**Powered leg exoskeleton for walking research**

**Who and why**
- Our rehabilitation group studies how people with weak legs rise from a stool, walk slowly and climb stairs.
- We need a worn frame for both legs that adds a measured share of the wearer's own joint moment. We will alter it between studies.

**Volume and cost**
- 5 sets a year.
- Parts and making below €9,000 a set.

**Wearer**
- 800 N on one foot.
- First wearer: 1.70 m tall; hip to knee 397 mm, knee to ankle 362 mm; hip joints 240 mm apart; pelvis 270 mm wide; thigh 130 mm and calf 105 mm wide; shoe size 43.
- Later sets are made to other wearers.

**Assist, each leg**
- Knee: 13 N m straight and 54 N m at 60° of bend; 80°/s anywhere in its range.
- Hip: 21 N m at 100°/s.
- Travel: knee 0 to 80°; hip 15° back to 85° forward; ankle 35° up and 40° down, unpowered.
- With the power off, the wearer can still move every joint.

**Measurement**
- Hip, knee and ankle angles, and load under heel and ball of each foot.

**Size and mass**
- At most 13 kg, complete.
- At most 650 mm wide when worn, for our doors and stair rails.
- At most 12 mm added under the shoe, so that gait stays natural.

**Power**
- Carried 24 V supply, 440 W with all drives at their rating.
- One hour of walking at 70 W.

**Use and safety**
- Dry indoor laboratory, always supervised, with a handrail.
- A stop control that the wearer can reach.
- Fingers and clothing kept out of the drives.

---

## What the knee asks for

The knee needs four times as much moment at 60° as when straight, so a drive whose lever grows with bend suits it. The hip needs a steady 21 N m. The wearer's 800 N goes through leg, shoe and sole layers into the ground; above these the frame carries only assist forces and its own weight.

| Choice | Taken | Alternative | Why it loses |
|---|---|---|---|
| Knee drive | Ball-screw strut behind the leg | 5 N m gear motor and spur pair at the knee | 54 / (5 × 0.97) = 11:1; with an 18-tooth, module 1.25 pinion the wheel is 250 mm across |
| Knee hinge | Two axles 24 mm apart, geared 1:1 | One pin | Its centre stays put; the geared pair's moves 8.5 mm back by 90°, closer to a knee |
| Hip drive | Offset gear motor, 4.33:1 | 21 N m reducer on the hip axis | A compact one strains the €9,000, and takes the shaft end that the angle sensor needs |
| Foot load | 2 mm force pads under the sole | Load cells between two 4 mm plates | Only 4 mm of the 12 would remain for the cell |

## A strut that pushes harder as the knee bends

The upper pivot lies 124 mm behind and 12 mm above the hip axis, the lower one 228 mm down the shank. The strut is 661 mm long with the leg straight and 431 mm at 90°. Its lever about the knee is 45 mm straight, 181 mm at 60° and 225 mm at 90°.

A 150 W brushed motor gives 0.18 N m. Through 30:45 gears and a 5 mm lead, at 88% efficiency:

- Thrust: 0.18 × 1.5 × 2π / 0.005 × 0.88 = 299 N, so 13.4 N m straight and 54 N m at 60°.
- Speed: 6,900 / 60 / 1.5 × 5 = 383 mm/s, so 98°/s at 90°, the slowest place.

Without the gears, thrust drops to 199 N and the knee gets 36 N m at 60°. At 3:1 the speed at 90° halves to 49°/s. On paper the ratio of 1.5 meets both.

Peak thrust is 500 N. The angular contact pair and the screw are each rated at 3 kN. Taken as a 14/11 mm tube over the whole 661 mm, the rod buckles at π² × 71,000 × 1,167 / 661² = 1.9 kN. Each end hangs on a spherical bearing, so a bowing side bar doesn't bend the strut. A 10 mm screw with 5 mm lead has a 9° helix, which the wearer can drive backwards.

Polyurethane bumpers end the stroke. Steel pins in the hinge take over once these are squeezed. Each bar meets its own pins, which spares the gear teeth.

## Keeping the hip narrow

The large gear stands still with the waist. The motor rides on the thigh, and its 18-tooth pinion walks round the 78 teeth: 5 × 4.33 × 0.97 = 21 N m at 132°/s. The motor is only 56 mm long, which keeps the width down. Peak tooth force is 7 / 0.01125 = 622 N. The motor shaft's far end runs in a bearing in the inner plate, so the pinion doesn't overhang.

Two 6 mm plates straddle the gears and carry the strut's pivot. At worst they pass 500 N × 141 mm + 29 N m = 100 N m into the thigh bar, with the lever taken to the middle of the joint. Two 6 mm dowels 67 mm apart take it: 1.5 kN each, 53 MPa in shear. Screws alone would let the plate shift in their clearance. The dowel holes are reamed through plate and bar together, so a spare comes as a pair.

A pin in a curved slot of the large gear ends the hip's travel. A printed cover guards the outside, but a finger can pass through its opening for the strut, and from the leg side between it and the inner plate. So the milled block between the hip plates runs on as a ring round the large gear, 2.5 mm thick and 1 mm clear of the teeth, and neither plate has windows.

## Passing force to the leg, and the foot to the ground

Outer and inner side bars are 5 × 25 mm 7075. Cuffs 3 mm thick, all but the upper one on each thigh, join them and carry the assist across. The lower thigh cuff and the shank cuffs are scalloped, to leave room in the hollow of the bent knee. The strut runs 18 mm outside its bar, so at 500 N it tilts the bar with 9 N m; acetal shims beside the bar take that before the bronze bush cocks.

Under the shoe lie 4 mm of heel plate or cork, 2 mm of outsole, a 2 mm pad and a 2 mm tread: 10 mm. Cork ahead of the heel plate lets the shoe bend. A pad rated at 2 kN takes the full 800 N alone.

## Making five sets

At this volume no part can pay for a mould or press tool. The cost aim also settles brushed motors, stock screws and gear sectors cut in one with the bars.

| Pieces | Material | Process | What it asks of the shape |
|---|---|---|---|
| Side bars | 7075-T6 | Laser, reamed, hard-anodised | Flat; root fillets R0.7 |
| Hip, hinge and ankle plates | 6061-T6 | Laser, reamed | Flat, bearing seats in one jig |
| Hip frames, heel plates with stirrup | 5052-H32 | Laser, bent | Bend radii that the sheet bears |
| Cuffs, back band | 6061-T6 | Laser, rolled | One thickness |
| Strut head, motor plate, hip block, rod fork | 6061-T6 | Milled | Few set-ups, rounded pockets |
| Hip gears, motor pinion | 42CrMo4 | Turned, hobbed, teeth hardened | Free run-out for the hob |
| Screw gear | 7075-T6 | Turned, hobbed | Hub smaller than the root |
| Strut tube; rod | 6061-T6; 7075-T6 | Turned from drawn tube | Threads at the ends |
| Guides, mouth bush | Acetal | Turned | Plain rounds |
| Covers, boxes | PA12 | Powder printing | Walls of 2 to 2.5 mm |
| Liners; midsole | Foam; cork | Cut, formed warm | Constant thickness |

Motors, ball screws, bearings, potentiometers, force pads, battery, shoes, buckle and switches are bought.

## Leads across moving joints

A battery at the small of the back feeds a control box at the left hip, which carries the stop button. One loom runs to a driver board under each hip cover. Sensor leads go down the outer bars in clips, with loose loops at knee and ankle. The stop button opens the motor relay and also switches off the bridges by a second path.

## Assembly and service

Bush the outer bars and close their hinge; glue up the sole and pin the ankle. The hip unit, built apart, is screwed to the thigh bar, and the driver board follows. Then come the inner hinge and the cuffs that join it to the outer bars, and the strut, also built apart. Each angle sensor goes on with its joint. With leads and loom plugged in, the hip cover closes, and the hip frame goes on. The back band joins the legs; belt, battery and control box follow, and calibration comes last. Each hip cover comes off with four screws and lifts clear of its leads. Between studies, struts, hip units and boards can be unscrewed; the cuffs are riveted.

## Check against the brief

| Target | Verdict |
|---|---|
| Knee 13 and 54 N m | Not shown yet: 13.4 and 54 N m at an assumed 88%; no reserve, so friction needs a bench test. If short, the speed leaves room for 1.8:1 |
| Knee 80°/s | Met, 98°/s at 90°, where the lever is longest; only in the last few degrees before each stop does the controller slow it below 80°/s |
| Hip 21 N m, 100°/s | Speed met, 132°/s; torque open, 21 N m at an assumed 97% with no reserve: to be measured, and geared 5:1 if it falls short |
| Travel | Met: knee 0 to 90°, hip −20 to 100°, ankle 40° up and 50° down |
| Free without power | To be tested; no brakes, but the drag of the hip gear motor and of the knee's damping is unknown |
| Angles and foot loads | Met, six potentiometers and four pads |
| Measured share of the wearer's moment | Open: motor current gives the assist and a knob sets the ratio, but how to derive the wearer's own moment from angles and foot loads has to be worked out |
| 800 N on one foot | Met by the pads; sole layers to be tested |
| 13 kg | To be weighed; waist 2.5 + two legs of 4.52 = 11.5 kg estimated, above the 10 kg I budgeted |
| 650 mm wide | Met, about 570 mm over covers and loom |
| 12 mm under the shoe | Met, 10 mm |
| First wearer's sizes | Met: 397 and 362 mm between joints, hips 240 mm apart; 272 mm inside the back pad, 134 and 108 mm inside the liners; shoes size 43. Bars are cut to the wearer |
| 24 V, 440 W | Supply met: 2 × 150 + 2 × 70 W, 18.3 A from a 30 A pack. The 20 A main fuse and each leg's 10 A fuse would run at 92%, where about 75% is usual for lasting load; their ratings must be settled |
| One hour at 70 W | Met by a new pack, 25.2 V × 3.2 Ah = 81 Wh for 75 with the logic's 5 W; below 93% of its capacity it falls short and must be replaced |
| Stop; guarded drives | Stop met, button at the left hip. Drive gears met, closed in on all sides. Guarding missed at the strut: as the knee straightens, its head closes on the ring between the hip plates from 19 to 6 mm, and the head's top on the plates' arms from 32 to 7 mm; a finger fits in at both while the wearer sits. Before release, a guard must be worked out that follows the head through its 27° of swing. Between the tube's mouth and the rod eye, 431 − 394 − 17 = 20 mm remain at 90°, where ISO 13854 asks 25 for a finger: the stroke must end about 10 mm sooner, at 87° |
| €9,000 | Not costed; stock drives and tool-free processes serve it, but a set must be priced before release |

Trade-offs, and what stays open:

- With no brake, a power cut removes all support, hence the handrail. Weak legs need more than that on a stair, and this need is missed: before release, each knee motor must get damping that works without power and loads the strut with no more than its peak of 500 N, so that the knee yields slowly. A plain resistor across the motor won't do: set for 500 N at 383 mm/s, it lets the strut run at 383 × 299 / 500 = 229 mm/s under the 54 N m that are lost, which is 73°/s at 60° of bend. A current limit that lives on the motor's own voltage has still to be worked out and tried. The model lacks both this damping and the guard at the strut's head.
- Speed suits slow walking, not a healthy person's swing.
- The struts pass beside the seat, so the stool must be narrower than about 350 mm; whether the group's is has still to be asked.
- Another thigh length needs a new strut length as well as new bars.
- The back band and outer bars are too long for the shop's tumbler, so their edges are rounded by hand.

design.py (build123d, millimetres) builds the pieces and their assembly, and ends with product, the parts list, where each made piece names the folder of its shop programs. Its other words: bodies: what moves as one, the first standing still; joins: how the copies of a body hold; joints: a tree, each at 0 in the pose drawn; flexible: thin and springy; stops: copies that meet at the end of a range; loops: pins that close a linkage; couples: gears, screws, belts and cables; cables: drawn only; order: each copy with the way it comes from, and how far; show: about six seconds of the product at work; carries: the load of its use; yearly: how many are made in a year; spec: the ratings, loads, sizes and flows of such a product; drives: what moves each axis; balances: it walks, flies, swims or balances; tolerances: datums, sizes and fits that matter, by piece. Part 1 of 4:

FILE: design.py
"""Two leg orthoses with ball-screw knee struts and geared hips, on a waist frame with a harness.

On every link u points backward, v up the link and w outward from the wearer's middle plane.
"""

import math
from bisect import bisect
from collections import defaultdict
from contextlib import contextmanager
from functools import cache
from itertools import accumulate

from build123d import *


# ---- Skeleton and pose
THIGH, KNEE_GAP, SHANK, ANKLE_H = 385, 24, 350, 115  # hip to upper knee axle, axle to axle, lower axle to ankle, ankle to ground; the bars are cut to the wearer
LEG_W = 120  # middle plane to the middle of a leg
POSE = {"left": (32, -40, -3), "right": (-14, -26, 0)}
HIP_RANGE, KNEE_BEND, TOE_UP, TOE_DOWN = (-20, 100), 90, 40, 50

# ---- Fits and standard parts. Every thread in metal is set with medium threadlocker.
RUN, SLIP, PRESS, GRIP, EDGE = 0.05, 0.03, 0.04, 0.01, 0.3  # off a running shaft, off a spigot, on a pressed bush, off a bearing's seat; lead-in
CLEAR = {3: 3.4, 4: 4.5, 5: 5.5}
CAP_HEAD = {3: (5.5, 3, 2.5), 4: (7, 4, 3), 5: (8.5, 5, 4)}  # ISO 4762: across, high, key
BUTTON_HEAD = {3: (5.7, 1.65, 2), 4: (7.6, 2.2, 2.5), 5: (9.5, 2.75, 3)}  # ISO 7380
SUNK_HEAD = {4: (8.96, 2.5)}  # ISO 10642: across, key
SCREW_FLANGE, WASHER = (9.4, 0.8), (4.3, 9, 0.8)  # of an M4 button head to ISO 7380-2; ISO 7089 M4
RIVET_D, RIVET_HOLE = 4, 4.1
TAPPING_D, TAPPING_PILOT = 2.9, 2.3
BLIND_M3, BLIND_M4 = 10, 9  # depth of blind tapped holes
FINE, RELIEF = 1, 2  # pitch of the strut's threads, and the width of their reliefs

# ---- Side bars and the geared dual hinge
BAR_T, BAR_B, BAR_NECK, NECK_L = 5, 25, 20, 32  # thickness, width, width at a pivot and the length of that
KNEE_HALF = 62  # middle of the leg to the bars
BAR_W, INNER_BAR_W = LEG_W + KNEE_HALF, LEG_W - KNEE_HALF - BAR_T  # the medial face of each bar
BAR_FACE = BAR_W + BAR_T
SECTOR_MODULE, SECTOR_TEETH, SECTOR_ANGLE, SECTOR_PLAY = 2, 12, 25, 0.25
SECTOR_FILLET = 0.7  # at the teeth's roots
AXLE_D, SPIGOT_D, SPIGOT_L, AXLE_L, AXLE_THREAD = 8, 6, 2.8, 6.3, 4  # its shoulders leave room for a bar and two shims of the thickest stock
BUSH_D, BUSH_L = 11, 6
SHIM_T, SHIM_PLAY = 0.5, 0.3  # acetal between bar and plate takes the 9 N m with which the strut tilts a bar, before its bush cocks
HINGE_T, HINGE_SIZE, HINGE_CORNER, HINGE_SHIFT = 3, (54, 68), 22, 1
STOP_OFF, STOP_ALONG, ANKLE_STOP_ALONG = (BAR_NECK + AXLE_D) / 2, 13, 8  # a stop pin, off the bar's middle and along it
STOP_SPARE = (1.5, 0.5)  # degrees at an axle, straight and bent: the knee's pins take over once the strut's bumpers are squeezed 2 and 4 mm
SHIM_W, HINGE_RISE = (AXLE_L - SHIM_T) / 2, AXLE_L / 2 + HINGE_T  # middle of a bar to the middle of a shim, and to the outside of a hinge plate
ANKLE_D = 46
PAD_T, PAD_SIZE = 5, (48, 62)
BAR_BOLTS, BAR_DOWELS, BAR_TOP, DOWEL = (-44, -76, -88), (-33, -100), -24, (6, 10)  # thigh bar to hip plate: the dowels carry its 100 N m
CLIP_AT, CLIP_U, CLIP_D, CLIP_B, CLIP_T, CLIP_REACH = (-126, -287), -5, 6.5, 8, 1.2, 11  # cable clips on the shank

# ---- Leg bands: a stiff cuff behind, a strap in front that folds back through a steel loop.
CUFF_T, CUFF_EAR, LINER_T, LINER_WRAP = 3, 8, 5, 176
SCALLOP, SCALLOP_WRAP = 16, 110  # a leg cuff is cut away behind, so that 27 mm stay open in the hollow of the bent knee
LEG_CUFF, THIGH_CUFF = (KNEE_HALF, 55), (75, 60)  # outer radius, width
STRAP_T, STRAP_B, STRAP_TAIL = 1.5, 50, 60
LOOP_T, LOOP_RIM, LOOP_SLOT, LOOP_FRONT, FOLD_U = 1.5, 5, (-15.8, -13.2), -23, -17
BAND_RIVETS, STRAP_PLATE = (-16, 16), (16, 50, 2)  # riveted webbing is clamped under a plate
MID_BAND, KNEE_BAND, SHANK_BANDS = -232, -301, (-84, -168)  # from the hip; from the lower knee axle
THIGH_CLIP = (MID_BAND + KNEE_BAND) / 2
TOP_BAND, TOP_R, TOP_B, TOP_T, TOP_RIVETS = -128, 85, 38, 2, (-10, 10)

# ---- Hip drive, under its cover
FRAME_W, FRAME_T, FRAME_B, FRAME_KNEE, FRAME_LEAN, FRAME_R = 176, 5, 40, 50, 10, 10.5  # frame A: medial face, where and how it leans in
PLATE_T, PLATE_GAP, PLATE_R, TAIL_B, TAIL_END = 6, 19, 52, 52, -108
GAP_W = BAR_FACE + PLATE_T
OUTER_PLATE_W = GAP_W + PLATE_GAP
HIP_FACE = OUTER_PLATE_W + PLATE_T
ARM_ROOT, ARM_R = (46, 22), 10  # the arm that carries the strut
HIP_BEARING = (20, 32, 7, 23.8, 35, 1.5)  # F6804: bore, outside, width, inner ring, flange, flange width
PINION_BEARING = (10, 19, 5, 12.9, 21, 1)  # F6800: carries the far end of the motor's shaft
SHAFT_D, FLANGE_D, FLANGE_T, FLANGE_PCD, PILOT_D, PILOT_L, SHOULDER_D = HIP_BEARING[0], 40, 5.5, 28, 14, 4, 23
SHAFT_HOLLOW = (10, 29)  # across and deep
SHAFT_W = FRAME_W + FRAME_T
GEAR_W = GAP_W + HIP_BEARING[5]
GEAR_L = PLATE_GAP - 2 * HIP_BEARING[5]
SHAFT_SHOULDER = GEAR_W - HIP_BEARING[2] - SHAFT_W
SHAFT_GROOVE = GEAR_W + GEAR_L + HIP_BEARING[2] - SHAFT_W
SHAFT_L = HIP_FACE + HINGE_RISE - BAR_T / 2 - SHAFT_W
CIRCLIP = (19, 1.2, 1.3, 23.6)  # DIN 471 20 x 1.2: groove, thickness, groove width, outside
HIP_MODULE, PLAY = 1.25, 0.06  # both gears have hardened teeth and run in grease
HIP_TEETH, HIP_PINION_TEETH = 78, 18
HIP_CENTRES = HIP_MODULE * (HIP_TEETH + HIP_PINION_TEETH) / 2
GEAR_FACE, GEAR_RISE, GEAR_HUB, GEAR_RIM, GEAR_WEB = 8, 2, 30, 87, 2
GEAR_BORE = SHAFT_D - 0.03  # the press fit carries the reversing torque, and the key backs it up
HIP_STOP_R, HIP_STOP_SPIGOT, HIP_SLOT_B = 34, 5, 8.6  # a pin between the plates, in a curved slot of gear A
HIP_KEY, PINION_KEY = (6, 14, 3.5, 2.8), (3, 18, 1.8, 1.4)  # DIN 6885: width, length, depth in the shaft, depth in the hub
PINION_FACE, PINION_HUB, PINION_L, PINION_SET, PINION_W = 10, 16, 19, 13, GEAR_W + 1
HIP_MOTOR = dict(d=52, length=56, pilot=22, shaft=PINION_BEARING[0], reach=29, pcd=36, screw=4)
HIP_MOTOR_NM, HIP_MOTOR_PEAK, HIP_MOTOR_RPM = 5, 7, 95
BLOCK_SIZE, BLOCK_V, BLOCK_BOLT, BLOCK_CHEEK, BLOCK_RING = (50, 16), -92, 18, 5, (51, 53.5)  # the ring's radii, round gear A
TRAY_T, TRAY_SCREW = 2, -188
TRAY_OUTLINE = [(-60, TAIL_END - 2), (42, TAIL_END - 2), (42, -200), (-36, -200)]
COVER_W, COVER_WALL = BAR_FACE + TRAY_T, 2
COVER_SCREWS, COVER_LUG, BOSS_D = [(-50, -124), (-22, -188), (26, -188)], (-49, 35), 9
DRIVER_SIZE, DRIVER_V, DRIVER_HOLE, SPACER_H, BOARD_T = (76, 72), -146, 4, 8, 1.6
DRIVER_PLUGS = {"loom": (0, 29), "hip angle": (24, 31), "hip motor": (-23, 20), "knee motor": (23, 20),
                "knee angle": (-15, -31), "ankle angle": (-5, -31), "heel": (5, -31), "ball": (15, -31)}

# ---- Hip cover: rows of (down the thigh, front, back, height)
COVER_ROWS = [(-58, -68, 70, 74), (0, -73, 84, 87), (60, -71, 94, 91), (120, -63, 90, 82), (165, -57, 77, 70), (201, -50, 64, 58)]
COVER_ENDS = dict(start=(24, "flat"), end=(18, "flat"))
FACET = [(-26, 92), (-76, 50)]  # the sloping front face, as (u, height)
SEAM_U, SEAM_B, SEAM_H, WELTS = 24, 4, 1.2, (30, -178)  # raised seams: one along the cover, and one round each end
VENT, VENT_TAB = (68, -94, 84, 6), (12, 8, -80)  # slit in a second seam: u, v, length, width; the tab beside it: long, wide, v
STRUT_NOTCH = (42, [(120, 45), (-45, 45), (-70, 54), (-220, 54)])  # from this u back, as (v, height): clears the strut's head, and its tube by 25
SENSOR_NOTCH, HIP_CLIP = (38, 18), (62, 28)  # width and height, open to the rim so that the cover lifts off its leads; the loom's clip

# ---- Knee strut; depths run down from its upper pivot
UPPER_PIVOT, LOWER_PIVOT = (124, 12), -228  # u and v on the thigh; v on the shank
STRUT_W = GAP_W + PLATE_GAP / 2
PIN_D, PIN_THREAD, PIN_THREAD_L, PIN_NECK, PIN_HOLE = 8, 6, 11, (4.6, 2.6), 6.2  # ISO 7379 shoulder screws
EYE_B, EYE_R = 17, 13  # an eye tilts 4 degrees before its cheek meets the fork and takes the screw's torque
EYE_BEARING, EYE_BALL, EYE_LIP = (10, 19, 6), (16, 9), 17.5  # GE10C: bore, outside, width; its ball, across and wide; the eye's bore past the seat
EYE_SEAT = EYE_BEARING[1] - 0.035  # P7, as for a light-alloy housing
EYE_SPACER = (13, (PLATE_GAP - EYE_BALL[1]) / 2 - 0.1, 4)  # across, long, and its spigot in the ball
HEAD_U, HEAD_B, HEAD_CORNER, HEAD_WALL, HEAD_SCREW_IN = (-60, 26), 52, 8, 2, 6
HEAD_TOP, HEAD_ROOF, HEAD_FLOOR, HEAD_BOTTOM = 13, 3.5, 36, 42
HEAD_STEP = 1.5  # the motor plate's island, which locates the head
MODULE, SCREW_TEETH, MOTOR_TEETH, STRUT_FACE, STRUT_GEARS, STRUT_HUB = 1, 45, 30, 6, 24, 14
MOTOR_U = -MODULE * (SCREW_TEETH + MOTOR_TEETH) / 2
KNEE_MOTOR = dict(d=40, length=71, pilot=15, shaft=6, reach=19, pcd=22, screw=3)
KNEE_MOTOR_NM, KNEE_MOTOR_PEAK, KNEE_MOTOR_RPM = 0.18, 0.3, 6900
SCREW_BEARING = (8, 22, 7, 12.5)  # 708, an angular contact pair: bore, outside, width, inner ring
BEARING_TOP, BEARING_LIP = 40, 18
SCREW_SHOULDER = BEARING_TOP + 2 * SCREW_BEARING[2]
HOUSING_D, HOUSING_L, HOUSING_PCD, NOSE_L = 34, 18, 28, 10
BUMPER = (25, 14.5, 12)  # outside, bore, thickness: cellular polyurethane, which takes the drive's 5.6 J in 9 mm
BUMPER_SEAT = 4  # the floor of the housing's nose, which backs the whole of the upper bumper
SCREW_D, LEAD, SCREW_L, TIP_D, TIP_L, JOURNAL_L, FLAT = 10, 5, 310, 6, 10, 36.5, 0.5  # the nut stays clear of the tip guide with the lower bumper squeezed flat
LOCKNUT = (13, 6.5)  # across and high
TIP_CLIP = (4, 9, 0.7, 1.5)  # DIN 6799 4: groove, outside, thickness, and the collar behind it
NUT_D, NUT_L, NUT_THREAD, NUT_NOSE = 23, 30, 17, 8
CARRIER_D, CARRIER_L, RING_SEAT, RING_L, GUIDE_PLAY = 24, 23, 21, 8, 0.3
TUBE_D, TUBE_BORE, TUBE_L, TUBE_THREAD = 30, 27, 327, 28
TUBE_TOP = HEAD_BOTTOM + HOUSING_L
MOUTH_FLANGE, WIPER, WIPER_LIP = 7, (18, 3), (16.6, 1)
ROD_D, ROD_BORE, ROD_L, EYE_THREAD = 14, 11, 294, 12
ROD_THREAD_L, ROD_TIP = CARRIER_L - NUT_NOSE, 3  # its plain tip is tightened against the nut's nose, which takes the thrust
ROD_EYE_D, ROD_EYE_CORNER, ROD_EYE_SHOULDER = 28, 7, 17
FORK_H, FORK_FLOOR, FORK_BRIDGE, FORK_FOOT, FORK_BOLTS, FORK_END = 30, -17, -23, 7, (-29.5, -41), -47.5

# ---- Angle sensors
POT_D, ANKLE_POT_D, POT_H, POT_THREAD, POT_BUSH, POT_SHAFT, POT_REACH, POT_FLAT = 22, 38, 11, 7, 7, 6, 15, 1.5
HUB_FLATS, HUB_L, HUB_BORE, HUB_STUD, HUB_SET = 12, 12, 7, 6, 8.5
BRACKET_T, BRACKET_B, BRACKET_H, BRACKET_WEB, BRACKET_FOOT, BRACKET_SCREW = 1, 22, 24, 33, 52, (46, 5.5)  # spring strip, which gives when a joint tilts in its bush

# ---- Foot: under the shoe a heel plate with a cork midsole ahead of it, a rubber outsole under both, and a thin force pad under heel and ball
TREAD_T, SENSOR_T, OUTSOLE_T, SOLE_T = 2, 2, 2, 4
SENSORS, SENSOR_SIZE = (5, -140), (76, 80, 32)  # each pad is glued over its whole face
SOLE_V = TREAD_T + SENSOR_T + OUTSOLE_T - ANKLE_H
SOLE_B, SOLE_CORNER, SOLE_HEEL, SOLE_FRONT, STIRRUP_B = 84, 41, 47, -24, 44  # u of the heel plate's ends; the stirrup at its bend
TOE_U, TOE_R, TOE_SPRING, TOE_L = -183, 20, 14, 44  # where, how round and by how many degrees the sole turns up
CHANNEL_B, LEAD_SLOT, BALL_LEAD = 6, (16, 5), -113  # the pads' leads rise through the outsole into channels of the midsole
HEEL_LEAD = SOLE_FRONT - CHANNEL_B / 2
STIRRUP_NECK, STIRRUP_CLIP = 24, (-3, -64)  # its width under the ankle; its cable clip
STIRRUP_BLEND = 14  # where its rear edge runs into the heel plate
SHOE_SOLE = [(-233, -4), (-226, 17), (-208, 33), (-182, 44), (-148, 51), (-90, 48), (-30, 44), (10, 43), (36, 34), (49, 0), (36, -34), (10, -43), (-30, -43), (-90, -47), (-148, -52), (-184, -49), (-210, -39), (-227, -23)]  # its outline
# rows of (u, medial edge, lateral edge, height)
SHOE_UPPER = [(-227, -31, 22, 48), (-188, -44, 38, 51), (-148, -47, 46, 60), (-108, -43, 45, 84), (-66, -40, 42, 110), (-25, -38, 39, 114), (8, -38, 38, 112), (43, -34, 34, 100)]
COLLAR = [(-74, 118), (-58, 97), (-35, 82), (-8, 77), (16, 84), (34, 92), (56, 88)]  # the top line, as (u, height)
SHOE_PANELS = [[(-240, 20), (-240, 60), (-205, 60), (-190, 38), (-150, 36), (-140, 20)], [(-128, 20), (-118, 60), (-104, 66), (-108, 20)], [(-96, 20), (-92, 72), (-78, 78), (-76, 20)], [(-45, 20), (-12, 56), (60, 70), (60, 20)]]  # toe cap, side bands, heel counter
SHOE_WALL, SHOE_WEDGE, LACES = 5, (30, 2), (-156, -140, -124, -108, -92)

# ---- Waist, harness, battery and control box; heights are from the hip axis
BELT_V, BELT_B, BELT_T, BELT_FRONT, BELT_R, BELT_START = 220, 50, 2, -102, 55, -22
BACK_T, BACK_W, BACK_U, BACK_R, BACK_EAR, BACK_PAD_T = 3, 156, 120, 68, -45, 20
FRAME_RIVETS, BELT_RIVET_U = [(u, v) for u in (-11, 11) for v in (-14, 14)], -34
BUCKLE, BUCKLE_SLOT, LOCK_BAR, BELT_TAIL = (104, 58, 9), 31, 6, 75  # each half is a ladder lock, and its 150 mm tail lies so many degrees round the hip
LAP, BITE = 0.4, 0.1  # webbing lies just clear of itself, and a lock's bar presses into it
HARNESS_W, HARNESS_B, HARNESS_T, CHEST_V, CHEST_R, SHOULDER_V, SHOULDER_R, CHEST_LEAN = 73, 20, 2, 440, 120, 590, 60, 32
SLIDER, SLIDER_V, HARNESS_TAIL = (28, 22, 2), 290, 90  # a shoulder strap goes round the belt and back through a slider: across, long, its bars
PACK, CASE_WALL, CASE_V, CASE_EAR, CASE_RIB = (68, 132, 38), 2.5, 268, 49, 9  # 7S2P pack of 18650 cells
OUTLET, CHARGER = (16, 8.4, 8), (-22, 5.6, 9)  # in the pack's underside: its XT60 socket; where its charging socket lies, across and deep
BOX, BOX_CORNER, BOX_WALL, LID_T = (120, 110, 52), 6, 2.5, 3
SADDLE, BOX_RIB = (36, 38), (82, 4)  # under the box, where it sits on the frame: they carry a blow on the stop button
BOX_AT, BOX_W, BOX_TILT, BOX_SCREWS = (-33, 163), 177, 12, (160, 184)  # screwed to frame A, just above the hip cover's sweep, rather than dangling onto it
BOX_EYES = (-44, 20)
GLANDS, GLAND_H, GLAND_D, GLAND_SLOT, TONGUE_PLAY = (-29, -1, 27), 36, 16, 16.4, 0.3  # each lead drops into its slot with gland and plugs fitted
STOP_AT, KNOB_AT, SWITCH_AT, LAMP_AT = (-36, 32), (-35, -20), (-8, -17), (-26, -42)
CONTROL_SIZE, CONTROL_AT, CONTROL_HOLE, CONTROL_H = (100, 84), (-3, 0), 4.5, 7.5
CONTROL_PLUGS = {"left loom": (20, -29), "right loom": (20, -14), "battery": (41, 20),
                 "stop": (-19, 37), "switch": (-42, 8), "ratio": (-42, -6), "lamp": (-42, -24)}
BAND_CLIP, LOOM_D = (38, 203), 8.5  # the looms' clips on the back band


def sind(angle):
    return math.sin(math.radians(angle))


def cosd(angle):
    return math.cos(math.radians(angle))


def turned(point, angle):
    """A point of a plane, turned about the origin."""
    return point[0] * cosd(angle) - point[1] * sind(angle), point[0] * sind(angle) + point[1] * cosd(angle)


def ring_of(pcd, count, start=45, centre=(0, 0)):
    return [(centre[0] + pcd / 2 * cosd(start + 360 * k / count), centre[1] + pcd / 2 * sind(start + 360 * k / count)) for k in range(count)]


def corners(size, inset, centre=(0, 0)):
    return [(centre[0] + a * (size[0] / 2 - inset), centre[1] + b * (size[1] / 2 - inset)) for a in (-1, 1) for b in (-1, 1)]


def beside_axle(point, lean):
    """A stop pin that meets a bar when this leans back by so many degrees."""
    return turned(point, -lean)


KNEE_AXLES = [(0, KNEE_GAP / 2), (0, -KNEE_GAP / 2)]
BAR_STOPS = [beside_axle((-STOP_OFF, STOP_ALONG), -STOP_SPARE[0]), beside_axle((STOP_OFF, STOP_ALONG), KNEE_BEND / 2 + STOP_SPARE[1])]
KNEE_STOPS = [(u, side * (v + KNEE_GAP / 2)) for side in (1, -1) for u, v in BAR_STOPS]  # each bar meets its own pins, which spares the teeth
ANKLE_STOPS = [beside_axle((-STOP_OFF, ANKLE_STOP_ALONG), -TOE_UP), beside_axle((STOP_OFF, ANKLE_STOP_ALONG), TOE_DOWN)]
BRACKET_SCREWS = [(side * BRACKET_SCREW[1], BRACKET_SCREW[0]) for side in (-1, 1)]
HIP_BRACKET_TURN = 60  # the hip's sensor bracket lies forward of upright
HIP_BRACKET_SCREWS = [turned(p, HIP_BRACKET_TURN) for p in BRACKET_SCREWS]
BLOCK_BOLTS = [(side * BLOCK_BOLT, BLOCK_V) for side in (-1, 1)]
HIP_STOP = turned((HIP_STOP_R, 0), 90 + sum(HIP_RANGE) / 2)
HIP_MOTOR_SCREWS = ring_of(HIP_MOTOR["pcd"], 4, centre=(0, -HIP_CENTRES))
DRIVER_SCREWS = corners(DRIVER_SIZE, DRIVER_HOLE, (0, DRIVER_V))
HEAD_SIZE, HEAD_MIDDLE = (HEAD_U[1] - HEAD_U[0], HEAD_B), (sum(HEAD_U) / 2, 0)
HEAD_RIM = HEAD_FLOOR + HEAD_STEP
HEAD_SCREWS = corners(HEAD_SIZE, HEAD_SCREW_IN, HEAD_MIDDLE)
KNEE_MOTOR_SCREWS, HOUSING_SCREWS = ring_of(KNEE_MOTOR["pcd"], 4, centre=(MOTOR_U, 0)), ring_of(HOUSING_PCD, 4)
LID_SCREWS, CONTROL_SCREWS = corners(BOX, BOX_CORNER), corners(CONTROL_SIZE, CONTROL_HOLE, CONTROL_AT)
BOX_BOSSES = [turned((-BOX_AT[0], v - BOX_AT[1]), BOX_TILT) for v in BOX_SCREWS]
FRAME_FACE = BACK_W + BACK_T + FRAME_T


# ---- Strips: (start, heading, steps) along the middle of the sheet; a step is a straight, or (radius, degrees to the left)

def cuff_path(radius):
    r = radius - CUFF_T / 2
    return (-CUFF_EAR, -r), 0, [2 * CUFF_EAR, (r, 180), 2 * CUFF_EAR]


def liner_path(radius):
    r, spare = radius - CUFF_T - LINER_T / 2, (180 - LINER_WRAP) / 2
    return (CUFF_EAR + r * sind(spare), -r * cosd(spare)), spare, [(r, LINER_WRAP)]


def strap_path(radius, under):
    """From the medial rivets, which lie on 'under' mm of bar, round the front, through the loop and back."""
    fold = 1.5 * STRAP_T
    start, finish = -radius - under - STRAP_T / 2, radius + BAR_T + LOOP_T / 2 - fold
    first = radius - 2
    second = first + LOOP_FRONT + CUFF_EAR
    nose = FOLD_U - LOOP_FRONT
    return (CUFF_EAR, start), 180, [2 * CUFF_EAR, (first, -90), finish - start - first - second, (second, -90), nose, (fold, 180), nose, (second, STRAP_TAIL)]


def top_strap_path():
    r, lap = TOP_R - TOP_T / 2, TOP_T + LAP
    return (CUFF_EAR, -r), 180, [2 * CUFF_EAR, (r, -180), 2 * CUFF_EAR, (r + lap / 2, -180), 2 * CUFF_EAR, (r + lap, -45)]


def frame_path():
    offset = FRAME_W - BACK_W - BACK_T
    slope = (offset - 2 * FRAME_R * (1 - cosd(FRAME_LEAN))) / sind(FRAME_LEAN)
    top = BELT_V + BELT_B / 2 - FRAME_KNEE - 2 * FRAME_R * sind(FRAME_LEAN) - slope * cosd(FRAME_LEAN)
    return (-FRAME_B / 2, FRAME_T / 2), 0, [FRAME_B / 2 + FRAME_KNEE, (FRAME_R, -FRAME_LEAN), slope, (FRAME_R, FRAME_LEAN), top]


def back_path(off):
    """Round the wearer's back, 'off' outside the band's inner face."""
    side = BACK_U - BACK_R - BACK_EAR
    return (BACK_EAR, -BACK_W - off), 0, [side, (BACK_R + off, 90), 2 * (BACK_W - BACK_R), (BACK_R + off, 90), side]


def jog(offset, radius=4, angle=35):
    """The steps that set webbing over to its right, and the length that they take."""
    slope = (offset - 2 * radius * (1 - cosd(angle))) / sind(angle)
    return [(radius, -angle), slope, (radius, angle)], 2 * radius * sind(angle) + slope * cosd(angle)


def belt_path():
    """From the back band round the buckle's bar, and back under its lock."""
    w, fold, lap = BACK_W + BACK_T + BELT_T / 2, 1.5 * BELT_T, BELT_T + LAP
    front, (down, taken) = w - BELT_R - BUCKLE_SLOT - fold, jog(2 * fold - lap)
    return (BELT_START, w), 180, [BELT_START - BELT_FRONT - BELT_R, (BELT_R, 90), front, (fold, -180), fold, *down, front - fold - taken, (BELT_R + lap, -BELT_TAIL)]


HARNESS_U = BELT_FRONT + (BELT_T + HARNESS_T + LAP) / 2


def harness_path():
    """From its tail down round the belt, and over the shoulder to the back band."""
    back, foot, top = BACK_U + BACK_T + HARNESS_T / 2, BELT_V - BELT_B / 2, SLIDER_V + HARNESS_TAIL
    fold, lap, rise_over_belt = BELT_T + LAP + HARNESS_T / 2, HARNESS_T + LAP, BELT_B + 5
    out, taken = jog(2 * fold - lap)
    slope = (back - HARNESS_U - CHEST_R * (1 - cosd(CHEST_LEAN)) - SHOULDER_R * (1 + cosd(CHEST_LEAN))) / sind(CHEST_LEAN)
    chest = SHOULDER_V - (CHEST_R - SHOULDER_R) * sind(CHEST_LEAN) - slope * cosd(CHEST_LEAN) - foot
    return (HARNESS_U - lap, top), 270, [top - foot - rise_over_belt - taken, *out, rise_over_belt, (fold, 180),
                                         chest, (CHEST_R, -CHEST_LEAN), slope, (SHOULDER_R, CHEST_LEAN - 180), SHOULDER_V - foot]


def sole_path(start, depth, toe=TOE_L):
    """Forward from u = start to the toe, so deep under the shoe."""
    return (-start, -depth), 0, [start - TOE_U, (TOE_R + depth, TOE_SPRING), toe]


def bracket_path():
    r = 4.5 * BRACKET_T
    return (BRACKET_FOOT, BRACKET_T / 2), 180, [BRACKET_FOOT - BRACKET_WEB - r, (r, -90), BRACKET_H - BRACKET_T - 2 * r, (r, 90), BRACKET_WEB - r + BRACKET_B / 2]


def stirrup_path(start):
    r, upright = 1.5 * SOLE_T, KNEE_HALF + BAR_T / 2 - AXLE_L / 2 - SOLE_T / 2
    return (start, SOLE_T / 2), 0, [upright - r - start, (r, 90), -SOLE_V - SOLE_T / 2 - r]


def walk(path):
    """Each step of a strip with the point and heading at which it begins, and last the end."""
    point, heading, steps = Vector(path[0]), path[1], path[2]
    for step in steps:
        yield point, heading, step
        if isinstance(step, tuple):
            radius, angle = step
            point, heading = point + Vector(turned((2 * radius * sind(abs(angle) / 2), 0), heading + angle / 2)), heading + angle
        else:
            point = point + Vector(turned((step, 0), heading))
    yield point, heading, None


def strip(path, thickness):
    """The edge of a bent strip, as a sketch."""
    stations = list(walk(path))
    with BuildSketch() as edge:
        with BuildLine():
            for off in (-thickness / 2, thickness / 2):
                for (a, heading, step), (b, after, _) in zip(stations, stations[1:]):
                    ends = a + Vector(turned((0, off), heading)), b + Vector(turned((0, off), after))
                    if isinstance(step, tuple):
                        TangentArc(*ends, tangent=turned((1, 0), heading))
                    else:
                        Line(*ends)
            for point, heading, _ in (stations[0], stations[-1]):
                Line(point + Vector(turned((0, -thickness / 2), heading)), point + Vector(turned((0, thickness / 2), heading)))
        make_face()
    return edge.sketch if edge.face().normal_at().Z > 0 else Sketch([-edge.face()])


# ---- Outlines that several pieces share

def gear(module, teeth, play, pressure=20, at=None):
    """An involute spur gear with a tooth on +X, or with teeth at the given angles only."""
    pitch = module * teeth / 2
    base, root, tip = pitch * cosd(pressure), pitch - 1.25 * module, pitch + module
    involute = lambda r: math.degrees(math.sqrt((r / base) ** 2 - 1) - math.acos(base / r))
    half = lambda r: 90 / teeth - math.degrees(play / 2 / pitch) + involute(pitch) - involute(max(r, base))
    flank = lambda r, angle, side: turned((r, 0), angle + side * half(r))
    low, angles = max(base, root), at or [360 * k / teeth for k in range(teeth)]
    edges = []
    for angle, following in zip(angles, [*angles[1:], angles[0] + 360]):
        for side in (-1, 1):
            if low > root:
                edges.append(Edge.make_line(flank(root, angle, side), flank(low, angle, side)))
            edges.append(Edge.make_three_point_arc(*(flank(r, angle, side) for r in (low, (low + tip) / 2, tip))))
        edges.append(Edge.make_three_point_arc(flank(tip, angle, -1), turned((tip, 0), angle), flank(tip, angle, 1)))
        edges.append(Edge.make_three_point_arc(flank(root, angle, 1), turned((root, 0), (angle + following) / 2), flank(root, following, -1)))
    face = Face(Wire(edges))
    return face if face.normal_at().Z > 0 else -face


def steps(start, *rounds):
    """One side of a turned outline, as (radius, z): from z = start through rounds of (diameter, length)."""
    ends = list(accumulate((length for _, length in rounds), initial=start))
    return [(d / 2, z) for (d, _), a, b in zip(rounds, ends, ends[1:]) for z in (a, b)]


def half_section(outside, inside=None):
    """The sketch that a turned piece is revolved from."""
    inside = inside or [(0, outside[0][1]), (0, outside[-1][1])]
    with BuildSketch(Plane.XZ) as half:
        Polygon(*outside, *inside[::-1], align=None)
    return half.sketch


def rims(part, *where):
    """The round edges at these (diameter, z)."""
    return [e for e in part.edges().filter_by(GeomType.CIRCLE) if any(abs(2 * e.radius - d) < 0.005 and abs(e.arc_center.Z - z) < 0.005 for d, z in where)]


def drilled(points, d, depth=40, plane=Plane.XY):
    """Holes of one size, square to a plane and to this depth on both sides of it."""
    with Locations(plane), Locations(*points):
        Cylinder(d / 2, 2 * depth, mode=Mode.SUBTRACT)


def reamed(points, d, thickness, plane=Plane.XY):
    """Close holes through a wall that lies about the plane, with a lead-in at each end."""
    r, z = d / 2, thickness / 2
    with BuildPart() as bore:
        revolve(half_section([(r + EDGE + 0.1, -z - 0.1), (r, EDGE - z), (r, z - EDGE), (r + EDGE + 0.1, z + 0.1)]), Axis.Z)
    with Locations(plane), Locations(*points):
        add(bore.part, mode=Mode.SUBTRACT)


def blind(points, d, depth, plane):
    """Drilled holes that go into a plane's back and end in the drill's point."""
    with BuildPart() as bit:
        revolve(half_section([(0, -depth - 0.3 * d), (d / 2, -depth), (d / 2, 0)], [(0, 0)]), Axis.Z)
    with Locations(plane), Locations(*points):
        add(bit.part, mode=Mode.SUBTRACT)


def countersunk(points, size, depth, plane):
    with Locations(plane), Locations(*points):
        CounterSinkHole(CLEAR[size] / 2, SUNK_HEAD[size][0] / 2, depth, 90)


def across(y):
    """The plane at this y that looks along +Y; its points are (x, -z)."""
    return Plane((0, y, 0), x_dir=(1, 0, 0), z_dir=(0, 1, 0))


BELOW, ABOVE = (Align.CENTER, Align.CENTER, Align.MAX), (Align.CENTER, Align.CENTER, Align.MIN)


# ---- Sculpted bodies

def dome_section(x, y0, y1, z0, z1, n):
    """An arch on a flat base, across X; n = 2 is an ellipse, 6 nearly square."""
    y, half = (y0 + y1) / 2, (y1 - y0) / 2
    turns = [k * math.pi / 400 for k in range(401)]
    fine = [Vector(x, y + half * math.copysign(abs(math.cos(t)) ** (2 / n), math.cos(t)), z0 + (z1 - z0) * (abs(math.sin(t)) ** (2 / n) if 0 < k < 400 else 0)) for k, t in enumerate(turns)]
    run = [0, *accumulate((b - a).length for a, b in zip(fine, fine[1:]))]
    spots = [(bisect(run, s := run[-1] * k / 12) - 1, s) for k in range(1, 12)]
    points = [fine[0], *(fine[i] + (fine[i + 1] - fine[i]) * ((s - run[i]) / (run[i + 1] - run[i])) for i, s in spots), fine[-1]]
    ways = [Vector(0, 0, way * run[-1] / 12) for way in (1, -1)]
    return Wire([Edge.make_spline(points, ways, parameters=list(range(13)), scale=False), Edge.make_line(fine[-1], fine[0])])


def closed_end(row, depth, how):
    """Rows that close an end: "flat" with a round edge, "round" in plan, or a "dome"."""
    x, y0, y1, high = row
    y, out = (y0 + y1) / 2, []
    for f in (0.15, 0.3, 0.4, 0.5, 0.6, 0.7, 0.8, 0.87, 0.93, 0.97, 0.99, 1):
        wide, tall = {"flat": (1, 1), "round": (f, 0.75 + 0.25 * f), "dome": (f, 0.55 + 0.45 * f)}[how]
        edge = abs(depth) * (1 - f) * (how == "flat")
        out.append((x + depth * (1 - math.sqrt(1 - f * f)), y + (y0 - y) * wide + edge, y + (y1 - y) * wide - edge, high * tall - edge))
    return out


def evened(rows, count=44):
    """Rows at even steps, on curves that pass through the given ones and never overshoot them."""
    gaps = [math.hypot(b[0] - a[0], max(abs(v - u) for u, v in zip(a[1:], b[1:]))) for a, b in zip(rows, rows[1:])]
    rates = [[(v - u) / h for u, v in zip(a, b)] for a, b, h in zip(rows, rows[1:], gaps)]
    slopes = [rates[0], *([2 * p * q / (p + q) if p * q > 0 else 0 for p, q in zip(a, b)] for a, b in zip(rates, rates[1:])), rates[-1]]
    out = []
    for i in range(count):
        s, k = i * sum(gaps) / (count - 1), 0
        while k < len(gaps) - 1 and s > gaps[k]:
            s, k = s - gaps[k], k + 1
        t, h = s / gaps[k], gaps[k]
        out.append([(1 + 2 * t) * (1 - t) ** 2 * a + t * (1 - t) ** 2 * h * p + t * t * (3 - 2 * t) * b + t * t * (t - 1) * h * q for a, b, p, q in zip(rows[k], rows[k + 1], slopes[k], slopes[k + 1])])
    return out


def body(rows, n, start, end, wall=0, base=0, at=Plane.XY):
    """A smooth solid along X through rows (x, y0, y1, height) that stands on z = base; with wall, the room inside it."""
    rows = [(x + wall * ((k == 0) - (k == len(rows) - 1)), y0 + wall, y1 - wall, high - wall) for k, (x, y0, y1, high) in enumerate(rows)]
    rows = closed_end(rows[0], start[0] - wall, start[1]) + rows[1:-1] + closed_end(rows[-1], wall - end[0], end[1])[::-1]
    return Solid.make_loft([at * dome_section(x, y0, y1, base, high, n) for x, y0, y1, high in evened(rows)])


# ==== Side bars and hinges. Flat pieces lie about z = 0, with X backward and Y up the link, or down it for the shank bars.

def bar_outline(length, odd, pivot_end=False):
    """A side bar along +Y from its gear sector at the origin; the two of a pair have their teeth half a pitch apart."""
    pitch = 360 / SECTOR_TEETH
    teeth = [270 + pitch * (k - 3 - odd / 2) for k in range(7 + odd)]
    heel = BAR_NECK / 2 * sind(pitch / 2) * odd
    side = [(BAR_NECK / 2, heel), (BAR_NECK / 2, NECK_L), (BAR_B / 2, NECK_L + 8)]
    side += [(BAR_B / 2, length - NECK_L - 8), (BAR_NECK / 2, length - NECK_L), (BAR_NECK / 2, length)] if pivot_end else [(BAR_B / 2, length)]
    with BuildSketch() as outline:
        add(gear(SECTOR_MODULE, SECTOR_TEETH, SECTOR_PLAY, SECTOR_ANGLE, teeth))
        Polygon(*side, *((-x, y) for x, y in side[::-1]), align=None)
        fillet(outline.vertices().group_by(SortBy.DISTANCE)[0], SECTOR_FILLET)
        if pivot_end:
            with Locations((0, length)):
                Circle(BAR_NECK / 2)
        else:
            fillet(outline.vertices().group_by(Axis.Y)[-1], 6)
    return outline.sketch


def band_rivets(*bands):
    return [(0, band + off) for band in bands for off in BAND_RIVETS]


def make_thigh_bar():
    with BuildPart() as bar:
        extrude(bar_outline(THIGH + BAR_TOP, 0), BAR_T / 2, both=True)
        reamed([(0, 0)], BUSH_D, BAR_T)
        drilled([(0, THIGH + v) for v in BAR_BOLTS], CLEAR[5])
        reamed([(0, THIGH + v) for v in BAR_DOWELS], DOWEL[0], BAR_T)
        drilled(band_rivets(THIGH + MID_BAND, THIGH + KNEE_BAND) + [(0, THIGH + TOP_BAND + off) for off in TOP_RIVETS], RIVET_HOLE)
        drilled([(0, THIGH + TRAY_SCREW)], 4)
        drilled([*BRACKET_SCREWS, (CLIP_U, THIGH + THIGH_CLIP)], 3)
    return bar.part


def make_shank_bar():
    with BuildPart() as bar:
        extrude(bar_outline(SHANK, 1, pivot_end=True), BAR_T / 2, both=True)
        reamed([(0, 0), (0, SHANK)], BUSH_D, BAR_T)
        drilled(band_rivets(*(-v for v in SHANK_BANDS)), RIVET_HOLE)
        drilled([(0, -LOWER_PIVOT)], PIN_HOLE)
        drilled([(0, -LOWER_PIVOT - v) for v in FORK_BOLTS], 5)
        drilled([(CLIP_U, -v) for v in CLIP_AT], 3)
        drilled([(u, SHANK - v) for u, v in BRACKET_SCREWS], 3)
    return bar.part


def inner_bar(bands, odd):
    with BuildPart() as bar:
        extrude(bar_outline(max(bands) + LEG_CUFF[1] / 2, odd), BAR_T / 2, both=True)
        reamed([(0, 0)], BUSH_D, BAR_T)
        drilled(band_rivets(*bands), RIVET_HOLE)
    return bar.part


def make_inner_thigh_bar():
    return inner_bar([THIGH + KNEE_BAND], 0)


def make_inner_shank_bar():
    return inner_bar([-v for v in SHANK_BANDS], 1)


def hinge_outline():
    with BuildSketch() as outline:
        with Locations((HINGE_SHIFT, 0)):
            RectangleRounded(*HINGE_SIZE, HINGE_CORNER)
    return outline.sketch


def make_hinge_plate():
    with BuildPart() as plate:
        extrude(hinge_outline(), HINGE_T / 2, both=True)
        reamed(KNEE_AXLES + KNEE_STOPS, SPIGOT_D, HINGE_T)
    return plate.part


def shim(outline, axles, pins):
    """It lies round the ends of the bushes, and the stop pins keep it from turning."""
    with BuildPart() as foil:
        extrude(outline, SHIM_T / 2, both=True)
        drilled(axles, BUSH_D + 2 * SHIM_PLAY)
        drilled(pins, AXLE_D + SHIM_PLAY)
    return foil.part


def make_knee_shim():
    return shim(hinge_outline(), KNEE_AXLES, KNEE_STOPS)


def make_ankle_shim():
    return shim(Circle(ANKLE_D / 2), [(0, 0)], ANKLE_STOPS)


def make_ankle_plate():
    with BuildPart() as plate:
        Cylinder(ANKLE_D / 2, HINGE_T)
        reamed([(0, 0), *ANKLE_STOPS], SPIGOT_D, HINGE_T)
    return plate.part


def make_knee_pad():
    with BuildPart() as pad:
        with BuildSketch():
            SlotOverall(PAD_SIZE[1], PAD_SIZE[0], rotation=90)
        extrude(amount=PAD_T / 2, both=True)
        drilled(KNEE_AXLES, SCREW_FLANGE[0] + 1)  # room for the axles' screw heads
    return pad.part


def spacer_pin(d, bore=0, length=AXLE_L, spigot_length=SPIGOT_L):
    end, spigot = length / 2 + spigot_length, (SPIGOT_D - SLIP, spigot_length)
    with BuildPart() as pin:
        revolve(half_section(steps(-end, spigot, (d, length), spigot), bore and steps(-end, (bore, 2 * end))), Axis.Z)
        chamfer(rims(pin, (spigot[0], -end), (spigot[0], end)), EDGE)
    return pin.part


def make_axle():
    return spacer_pin(AXLE_D - RUN - SLIP, AXLE_THREAD)  # the bush closes by SLIP when it is pressed in


def make_stop_pin():
    return spacer_pin(AXLE_D)


def make_ankle_stop_pin():
    """Screwed at both ends, it also ties the ankle plate to the stirrup."""
    return spacer_pin(AXLE_D, AXLE_THREAD)


def make_hip_stop_pin():
    return spacer_pin(AXLE_D, length=PLATE_GAP - 0.1, spigot_length=HIP_STOP_SPIGOT)


def make_pivot_bush():
    with BuildPart() as bush:
        revolve(half_section(steps(-BUSH_L / 2, (BUSH_D + PRESS, BUSH_L)), steps(-BUSH_L / 2, (AXLE_D, BUSH_L))), Axis.Z)
        chamfer(bush.edges().filter_by(GeomType.CIRCLE), EDGE)
    return bush.part


# ==== Leg bands, about the middle of the limb: X backward, Y outward

def scallop_radius(radius):
    """Of the arc that the scallop is in the flat, for a sheet that is rolled to this radius."""
    return ((radius * math.radians(SCALLOP_WRAP) / 2) ** 2 + SCALLOP ** 2) / (2 * SCALLOP)


def scallop(radius, width):
    """What is cut from the upper edge of a rolled sheet, square to its face."""
    arc = scallop_radius(radius)
    with BuildPart() as cut:
        for angle in (k * SCALLOP_WRAP / 9 for k in range(-5, 6)):
            edge = width / 2 - SCALLOP + arc - math.sqrt(arc ** 2 - (radius * math.radians(angle)) ** 2)
            with BuildSketch(Plane((CUFF_EAR, 0, edge), x_dir=turned((1, 0), angle), z_dir=turned((0, -1), angle))):
                with Locations((radius, 0)):
                    Rectangle(2 * LINER_T, 2 * SCALLOP, align=(Align.CENTER, Align.MIN))
        loft()
    return cut.part


def cuff(radius, width, scalloped=False):
    with BuildPart() as shell:
        extrude(strip(cuff_path(radius), CUFF_T), width / 2, both=True)
        fillet(shell.edges().filter_by(Axis.Y).group_by(Axis.X)[0], 5)
        drilled(band_rivets(0), RIVET_HOLE, 2 * radius, across(0))
        if scalloped:
            add(scallop(radius - CUFF_T / 2, width), mode=Mode.SUBTRACT)
    return shell.part


def liner(radius, width, scalloped=False):
    with BuildPart() as foam:
        extrude(strip(liner_path(radius), LINER_T), width / 2, both=True)
        if scalloped:
            add(scallop(radius - CUFF_T - LINER_T / 2, width), mode=Mode.SUBTRACT)
    return foam.part


def strap(radius, under):
    with BuildPart() as webbing:
        extrude(strip(strap_path(radius, under), STRAP_T), STRAP_B / 2, both=True)
        drilled(band_rivets(0), RIVET_HOLE, 10, across(-radius - under))
    return webbing.part


def make_leg_cuff():
    return cuff(*LEG_CUFF, scalloped=True)


def make_thigh_cuff():
    return cuff(*THIGH_CUFF)


def make_leg_liner():
    return liner(*LEG_CUFF, scalloped=True)


def make_thigh_liner():
    return liner(*THIGH_CUFF)


def make_leg_strap():
    return strap(LEG_CUFF[0], BAR_T)


def make_thigh_strap():
    return strap(THIGH_CUFF[0], 0)


def make_top_strap():
    """Closes on itself with hook and loop."""
    with BuildPart() as webbing:
        extrude(strip(top_strap_path(), TOP_T), TOP_B / 2, both=True)
        drilled([(0, off) for off in TOP_RIVETS], RIVET_HOLE, 10, across(TOP_R))
    return webbing.part


def make_strap_loop():
    with BuildPart() as loop:
        with BuildSketch():
            with Locations(((LOOP_FRONT + CUFF_EAR) / 2, 0)):
                RectangleRounded(CUFF_EAR - LOOP_FRONT, STRAP_B + 2 * LOOP_RIM, 4)
            with Locations((sum(LOOP_SLOT) / 2, 0)):
                SlotOverall(STRAP_B + 3, LOOP_SLOT[1] - LOOP_SLOT[0], rotation=90, mode=Mode.SUBTRACT)
            with Locations((-2, 0)):
                RectangleRounded(12, 20, 4, mode=Mode.SUBTRACT)
        extrude(amount=LOOP_T / 2, both=True)
        drilled(band_rivets(0), RIVET_HOLE)
    return loop.part


def make_strap_plate():
    with BuildPart() as plate:
        with BuildSketch():
            RectangleRounded(*STRAP_PLATE[:2], 4)
        extrude(amount=STRAP_PLATE[2] / 2, both=True)
        drilled(band_rivets(0), RIVET_HOLE)
    return plate.part


# ==== Hip

def make_hip_frame():
    """Frame A. X runs up from the hip axis, Y outward from its medial face."""
    with BuildPart() as frame:
        extrude(strip(frame_path(), FRAME_T), FRAME_B / 2, both=True)
        with BuildSketch(across(0)):
            Circle(FRAME_B / 2)
            Rectangle(2 * BELT_V, FRAME_B, align=(Align.MIN, Align.CENTER))
        extrude(amount=FRAME_B, both=True, mode=Mode.INTERSECT)
        fillet(frame.edges().filter_by(Axis.Y).group_by(Axis.X)[-1], 5)
        reamed([(0, 0)], PILOT_D, FRAME_T, across(FRAME_T / 2))
        countersunk(ring_of(FLANGE_PCD, 4), 4, 2 * FRAME_T, Plane.XZ)
        drilled([(BELT_V + v, u) for u, v in FRAME_RIVETS], RIVET_HOLE, plane=across(0))
        drilled([(v, 0) for v in BOX_SCREWS], 4, plane=across(0))
    return frame.part


def hip_plate_outline(lug):
    with BuildSketch() as outline:
        Circle(PLATE_R)
        with Locations((0, TAIL_END / 2)):
            RectangleRounded(TAIL_B, -TAIL_END, 6)
        pivot = Vector(UPPER_PIVOT)
        rise = math.degrees(math.atan2(pivot.Y, pivot.X) + math.acos((PLATE_R - ARM_R) / pivot.length))
        under = Vector(ARM_ROOT) - pivot
        fall = math.degrees(math.atan2(under.Y, under.X) + math.acos(ARM_R / under.length))
        Polygon((0, 0), ARM_ROOT, pivot + Vector(turned((ARM_R, 0), fall)), pivot + Vector(turned((ARM_R, 0), rise)), turned((PLATE_R, 0), rise), align=None)
        with Locations(UPPER_PIVOT):
            Circle(ARM_R)
        fillet([v for v in outline.vertices() if abs(Vector(v).length - PLATE_R) < 0.01 and v.Y < ARM_ROOT[1] and v.X > -PLATE_R + 1 and abs(v.Y) > 1], 6)
        if lug:
            SlotCenterPoint((0, 0), COVER_LUG, BOSS_D + 2)
    return outline.sketch


def make_inner_hip_plate():
    """It has no windows: it guards the gears on the wearer's side."""
    with BuildPart() as plate:
        extrude(hip_plate_outline(lug=True), PLATE_T / 2, both=True)
        reamed([(0, 0)], HIP_BEARING[1] - GRIP, PLATE_T)
        reamed([HIP_STOP], SPIGOT_D, PLATE_T)
        reamed([(0, -HIP_CENTRES)], PINION_BEARING[1] - GRIP, PLATE_T)
        reamed([(0, v) for v in BAR_DOWELS], DOWEL[0] - GRIP, PLATE_T)
        drilled([UPPER_PIVOT], PIN_HOLE)
        drilled([(0, v) for v in BAR_BOLTS], 5)
        drilled(BLOCK_BOLTS, CLEAR[5])
        drilled([COVER_LUG], CLEAR[3])
    return plate.part


def make_outer_hip_plate():
    """It has no windows either: a finger can reach it through the cover's opening for the strut."""
    with BuildPart() as plate:
        extrude(hip_plate_outline(lug=False), PLATE_T / 2, both=True)
        reamed([(0, 0)], HIP_BEARING[1] - GRIP, PLATE_T)
        reamed([HIP_STOP], SPIGOT_D, PLATE_T)
        reamed([UPPER_PIVOT], PIN_D, PLATE_T)
        reamed([(0, -HIP_CENTRES)], HIP_MOTOR["pilot"], PLATE_T)
        drilled(HIP_MOTOR_SCREWS, CLEAR[HIP_MOTOR["screw"]])
        drilled(BLOCK_BOLTS, CLEAR[5])
        drilled([*HIP_BRACKET_SCREWS, HIP_CLIP], 3)
    return plate.part


def block_outline():
    wide, deep = BLOCK_SIZE
    with BuildSketch() as outline:
        with Locations((0, -deep / 2)):
            RectangleRounded(wide, deep / 2 - BLOCK_V, 2, align=(Align.CENTER, Align.MIN))
        with Locations((0, -BLOCK_V)):
            Circle(BLOCK_RING[1])
        fillet([v for v in outline.vertices() if v.Y > 0 and abs(abs(v.X) - wide / 2) < 0.01], 3)  # where the cheeks run into the ring
        with Locations((0, -BLOCK_V)):
            Circle(BLOCK_RING[0], mode=Mode.SUBTRACT)
        with Locations((0, deep / 2)):
            RectangleRounded(wide - 2 * BLOCK_CHEEK, 2 * wide, 7, align=(Align.CENTER, Align.MIN), mode=Mode.SUBTRACT)
    return outline.sketch


def make_hip_block():
    """Closes the U of the two hip plates; its cheeks keep fingers from gear B, and its ring from gear A."""
    with BuildPart() as block:
        extrude(block_outline(), PLATE_GAP / 2, both=True)
        drilled([(-BLOCK_BOLT, 0), (BLOCK_BOLT, 0)], 5)
    return block.part

def keyseat(d, key, z):
    """A keyseat on the +X side of a shaft."""
    with BuildSketch(Plane((d / 2 - key[2], 0, z), x_dir=(0, 0, 1), z_dir=(1, 0, 0))) as seat:
        SlotOverall(key[1], key[0])
    return seat.sketch


HIP_KEY_Z = GEAR_W + GEAR_L / 2 - SHAFT_W


def make_hip_shaft():
    with BuildPart() as shaft:
        revolve(half_section(steps(-PILOT_L, (PILOT_D - SLIP, PILOT_L), (FLANGE_D, FLANGE_T), (SHOULDER_D, SHAFT_SHOULDER - FLANGE_T), (SHAFT_D, SHAFT_GROOVE - SHAFT_SHOULDER),
                                   (CIRCLIP[0], CIRCLIP[2]), (SHAFT_D, SHAFT_L - SHAFT_GROOVE - CIRCLIP[2]))), Axis.Z)
        chamfer(rims(shaft, (PILOT_D - SLIP, -PILOT_L), (FLANGE_D, 0), (FLANGE_D, FLANGE_T), (SHAFT_D, SHAFT_L)), 0.5)
        drilled(ring_of(FLANGE_PCD, 4), 4)
        blind([(0, 0)], AXLE_THREAD, BLIND_M4, Plane.XY.offset(SHAFT_L))
        blind([(0, 0)], *SHAFT_HOLLOW, Plane((0, 0, -PILOT_L), z_dir=(0, 0, -1)))
        extrude(keyseat(SHAFT_D, HIP_KEY, HIP_KEY_Z), SHAFT_D, mode=Mode.SUBTRACT)
    return shaft.part


def keyway(d, key):
    with BuildSketch() as way:
        Rectangle(d / 2 + key[3], key[0], align=(Align.MIN, Align.CENTER))
    return way.sketch


def stop_slot():
    sweep = HIP_RANGE[1] - HIP_RANGE[0] - math.degrees((HIP_SLOT_B - AXLE_D) / HIP_STOP_R)
    with BuildSketch() as slot:
        SlotArc(Edge.make_circle(HIP_STOP_R, start_angle=-sweep / 2, end_angle=sweep / 2), HIP_SLOT_B)
    return slot.sketch


def make_hip_gear(dished=True):
    """Gear A. Its narrow ends bear on the inner rings, and the ends of its slot stop the hip."""
    with BuildPart() as wheel:
        revolve(half_section(steps(0, (SHOULDER_D, GEAR_RISE), (GEAR_HUB, GEAR_L - 2 * GEAR_RISE), (SHOULDER_D, GEAR_RISE))), Axis.Z)
        extrude(Pos(0, 0, GEAR_RISE) * gear(HIP_MODULE, HIP_TEETH, PLAY), GEAR_FACE)
        if dished:
            with BuildSketch(Plane.XY.offset(GEAR_RISE + GEAR_WEB)):
                Circle(GEAR_RIM / 2)
                Circle(GEAR_HUB / 2, mode=Mode.SUBTRACT)
            extrude(amount=GEAR_FACE, mode=Mode.SUBTRACT)
        drilled([(0, 0)], GEAR_BORE)
        chamfer(rims(wheel, (GEAR_BORE, 0), (GEAR_BORE, GEAR_L)), EDGE)
        extrude(stop_slot(), GEAR_L, dir=(0, 0, 1), mode=Mode.SUBTRACT)
        extrude(keyway(SHAFT_D, HIP_KEY), GEAR_L, mode=Mode.SUBTRACT)
    return wheel.part


def set_screw_hole(z, reach, way=1):
    with Locations(Plane((0, 0, z), z_dir=(way, 0, 0))):
        Cylinder(1.5, reach, align=ABOVE, mode=Mode.SUBTRACT)


def make_hip_pinion():
    """Gear B."""
    bore = HIP_MOTOR["shaft"]
    with BuildPart() as pinion:
        extrude(gear(HIP_MODULE, HIP_PINION_TEETH, PLAY), PINION_FACE)
        Cylinder(PINION_HUB / 2, PINION_L, align=ABOVE)
        drilled([(0, 0)], bore)
        chamfer(rims(pinion, (bore, 0), (bore, PINION_L), (PINION_HUB, PINION_L)), EDGE)
        extrude(keyway(bore, PINION_KEY), PINION_L, mode=Mode.SUBTRACT)
        set_screw_hole(PINION_SET, PINION_HUB, -1)
    return pinion.part


def make_driver_tray():
    with BuildPart() as tray:
        with BuildSketch() as outline:
            Polygon(*TRAY_OUTLINE[::-1], align=None)
            fillet(outline.vertices(), 8)
        extrude(amount=TRAY_T / 2, both=True)
        drilled([(0, TOP_BAND + off) for off in TOP_RIVETS], RIVET_HOLE)
        drilled([(0, TRAY_SCREW)], CLEAR[4])
        drilled(COVER_SCREWS + DRIVER_SCREWS, CLEAR[3])
    return tray.part


def bare_board(size, inset):
    with BuildPart() as board:
        with BuildSketch():
            RectangleRounded(*size, 2)
        extrude(amount=BOARD_T)
        drilled(corners(size, inset), 3.2)
    return board.part


def make_driver_board():
    return bare_board(DRIVER_SIZE, DRIVER_HOLE)


def make_control_board():
    return bare_board(CONTROL_SIZE, CONTROL_HOLE)


def cover_body(wall=0, base=0):
    with BuildPart() as solid:
        add(body(COVER_ROWS, 5.5, wall=wall, base=base, at=Plane((0, 0, 0), x_dir=(0, -1, 0), z_dir=(0, 0, 1)), **COVER_ENDS))
        (u0, z0), (u1, z1) = FACET
        outward = Vector(z1 - z0, 0, u0 - u1).normalized()
        split(bisect_by=Plane(Vector(u0, 0, z0) - outward * wall, z_dir=outward), keep=Keep.BOTTOM)
    return solid.part


@cache
def make_left_hip_cover():
    skin, room = cover_body(), cover_body(COVER_WALL, base=-1)
    with BuildPart() as seam:
        with BuildSketch():
            with Locations((SEAM_U, 0)):
                Rectangle(SEAM_B, 500)
            with Locations(*((0, v) for v in WELTS)):
                Rectangle(300, SEAM_B)
            with Locations(VENT[:2]):
                Rectangle(SEAM_B, WELTS[0] - VENT[1], align=(Align.CENTER, Align.MIN))
                SlotOverall(VENT[2] + 2 * SEAM_B, VENT[3] + 2 * SEAM_B, rotation=90)
            with Locations((VENT[0] + VENT_TAB[0] / 2 + VENT[3] / 2, VENT_TAB[2])):
                RectangleRounded(*VENT_TAB[:2], 2)
        extrude(amount=150)
        add(cover_body(-SEAM_H, base=1), mode=Mode.INTERSECT)
    with BuildPart() as bosses:
        for (u, v), foot in [*((p, 0) for p in COVER_SCREWS), (COVER_LUG, GAP_W - COVER_W)]:
            with Locations((u, v, foot)):
                Cylinder(BOSS_D / 2, 100, align=ABOVE)
        add(cover_body(COVER_WALL / 2, base=-2), mode=Mode.INTERSECT)
    with BuildPart() as cover:
        add(skin)
        add(seam.part)
        add(room, mode=Mode.SUBTRACT)
        add(bosses.part)
        drilled(COVER_SCREWS, TAPPING_PILOT, 12.5)
        drilled([COVER_LUG], TAPPING_PILOT, 11, Plane.XY.offset(GAP_W - COVER_W))
        notch_u, notch_top = STRUT_NOTCH
        with BuildSketch(Plane.YZ.offset(notch_u)):
            Polygon(*notch_top, (notch_top[-1][0], -10), (notch_top[0][0], -10), align=None)
            with Locations((WELTS[1] - SEAM_B / 2, 0)):  # past the lower seam the notch goes through the top, so that no feather edge is left
                Rectangle(30, 100, align=(Align.MAX, Align.MIN))
        extrude(amount=100, mode=Mode.SUBTRACT)
        with BuildSketch(Plane.XY.offset(notch_top[-1][1])):
            with Locations(VENT[:2]):
                SlotOverall(*VENT[2:], rotation=90)
        extrude(amount=60, mode=Mode.SUBTRACT)
        with BuildSketch(across(-COVER_ROWS[-1][0])):
            RectangleRounded(SENSOR_NOTCH[0], 2 * SENSOR_NOTCH[1], 6)
        extrude(amount=7, both=True, mode=Mode.SUBTRACT)
    return cover.part


def make_right_hip_cover():
    with BuildPart() as cover:
        add(make_left_hip_cover())
        mirror(about=Plane.XZ, mode=Mode.REPLACE)
    return cover.part


# ==== Knee strut: Z runs up the strut, X backward

def head_outline():
    with BuildSketch() as outline:
        with Locations(HEAD_MIDDLE):
            RectangleRounded(*HEAD_SIZE, HEAD_CORNER)
    return outline.sketch


def head_pocket(play=0):
    with BuildSketch() as pocket:
        with Locations(HEAD_MIDDLE):
            Rectangle(HEAD_SIZE[0] - 2 * HEAD_WALL, HEAD_B - 2 * HEAD_WALL)
        chamfer(pocket.vertices(), 13.5)  # leaves the corners for the screws
        fillet(pocket.vertices(), 8)
        if play:
            offset(amount=-play)
    return pocket.sketch


def eye_seat():
    """The seat of a spherical bearing, which comes in from +Y."""
    seat, half = EYE_SEAT / 2, EYE_B / 2
    with BuildPart() as bore:
        revolve(half_section([*steps(-half - 1, (EYE_LIP, half + 1 - EYE_BEARING[2] / 2)), (seat, -EYE_BEARING[2] / 2), (seat, half - EDGE), (seat + EDGE + 0.1, half + 0.1)]), Axis.Z)
    with Locations(across(0)):
        add(bore.part, mode=Mode.SUBTRACT)


def make_eye_spacer():
    """Pressed into the ball, one from each side."""
    across_flange, length, spigot = EYE_SPACER
    with BuildPart() as spacer:
        revolve(half_section(steps(-spigot, (EYE_BEARING[0] + PRESS / 2, spigot), (across_flange, length)), steps(-spigot, (PIN_D, spigot + length))), Axis.Z)
        chamfer(rims(spacer, (EYE_BEARING[0] + PRESS / 2, -spigot), (across_flange, length), (PIN_D, -spigot), (PIN_D, length)), EDGE)
    return spacer.part
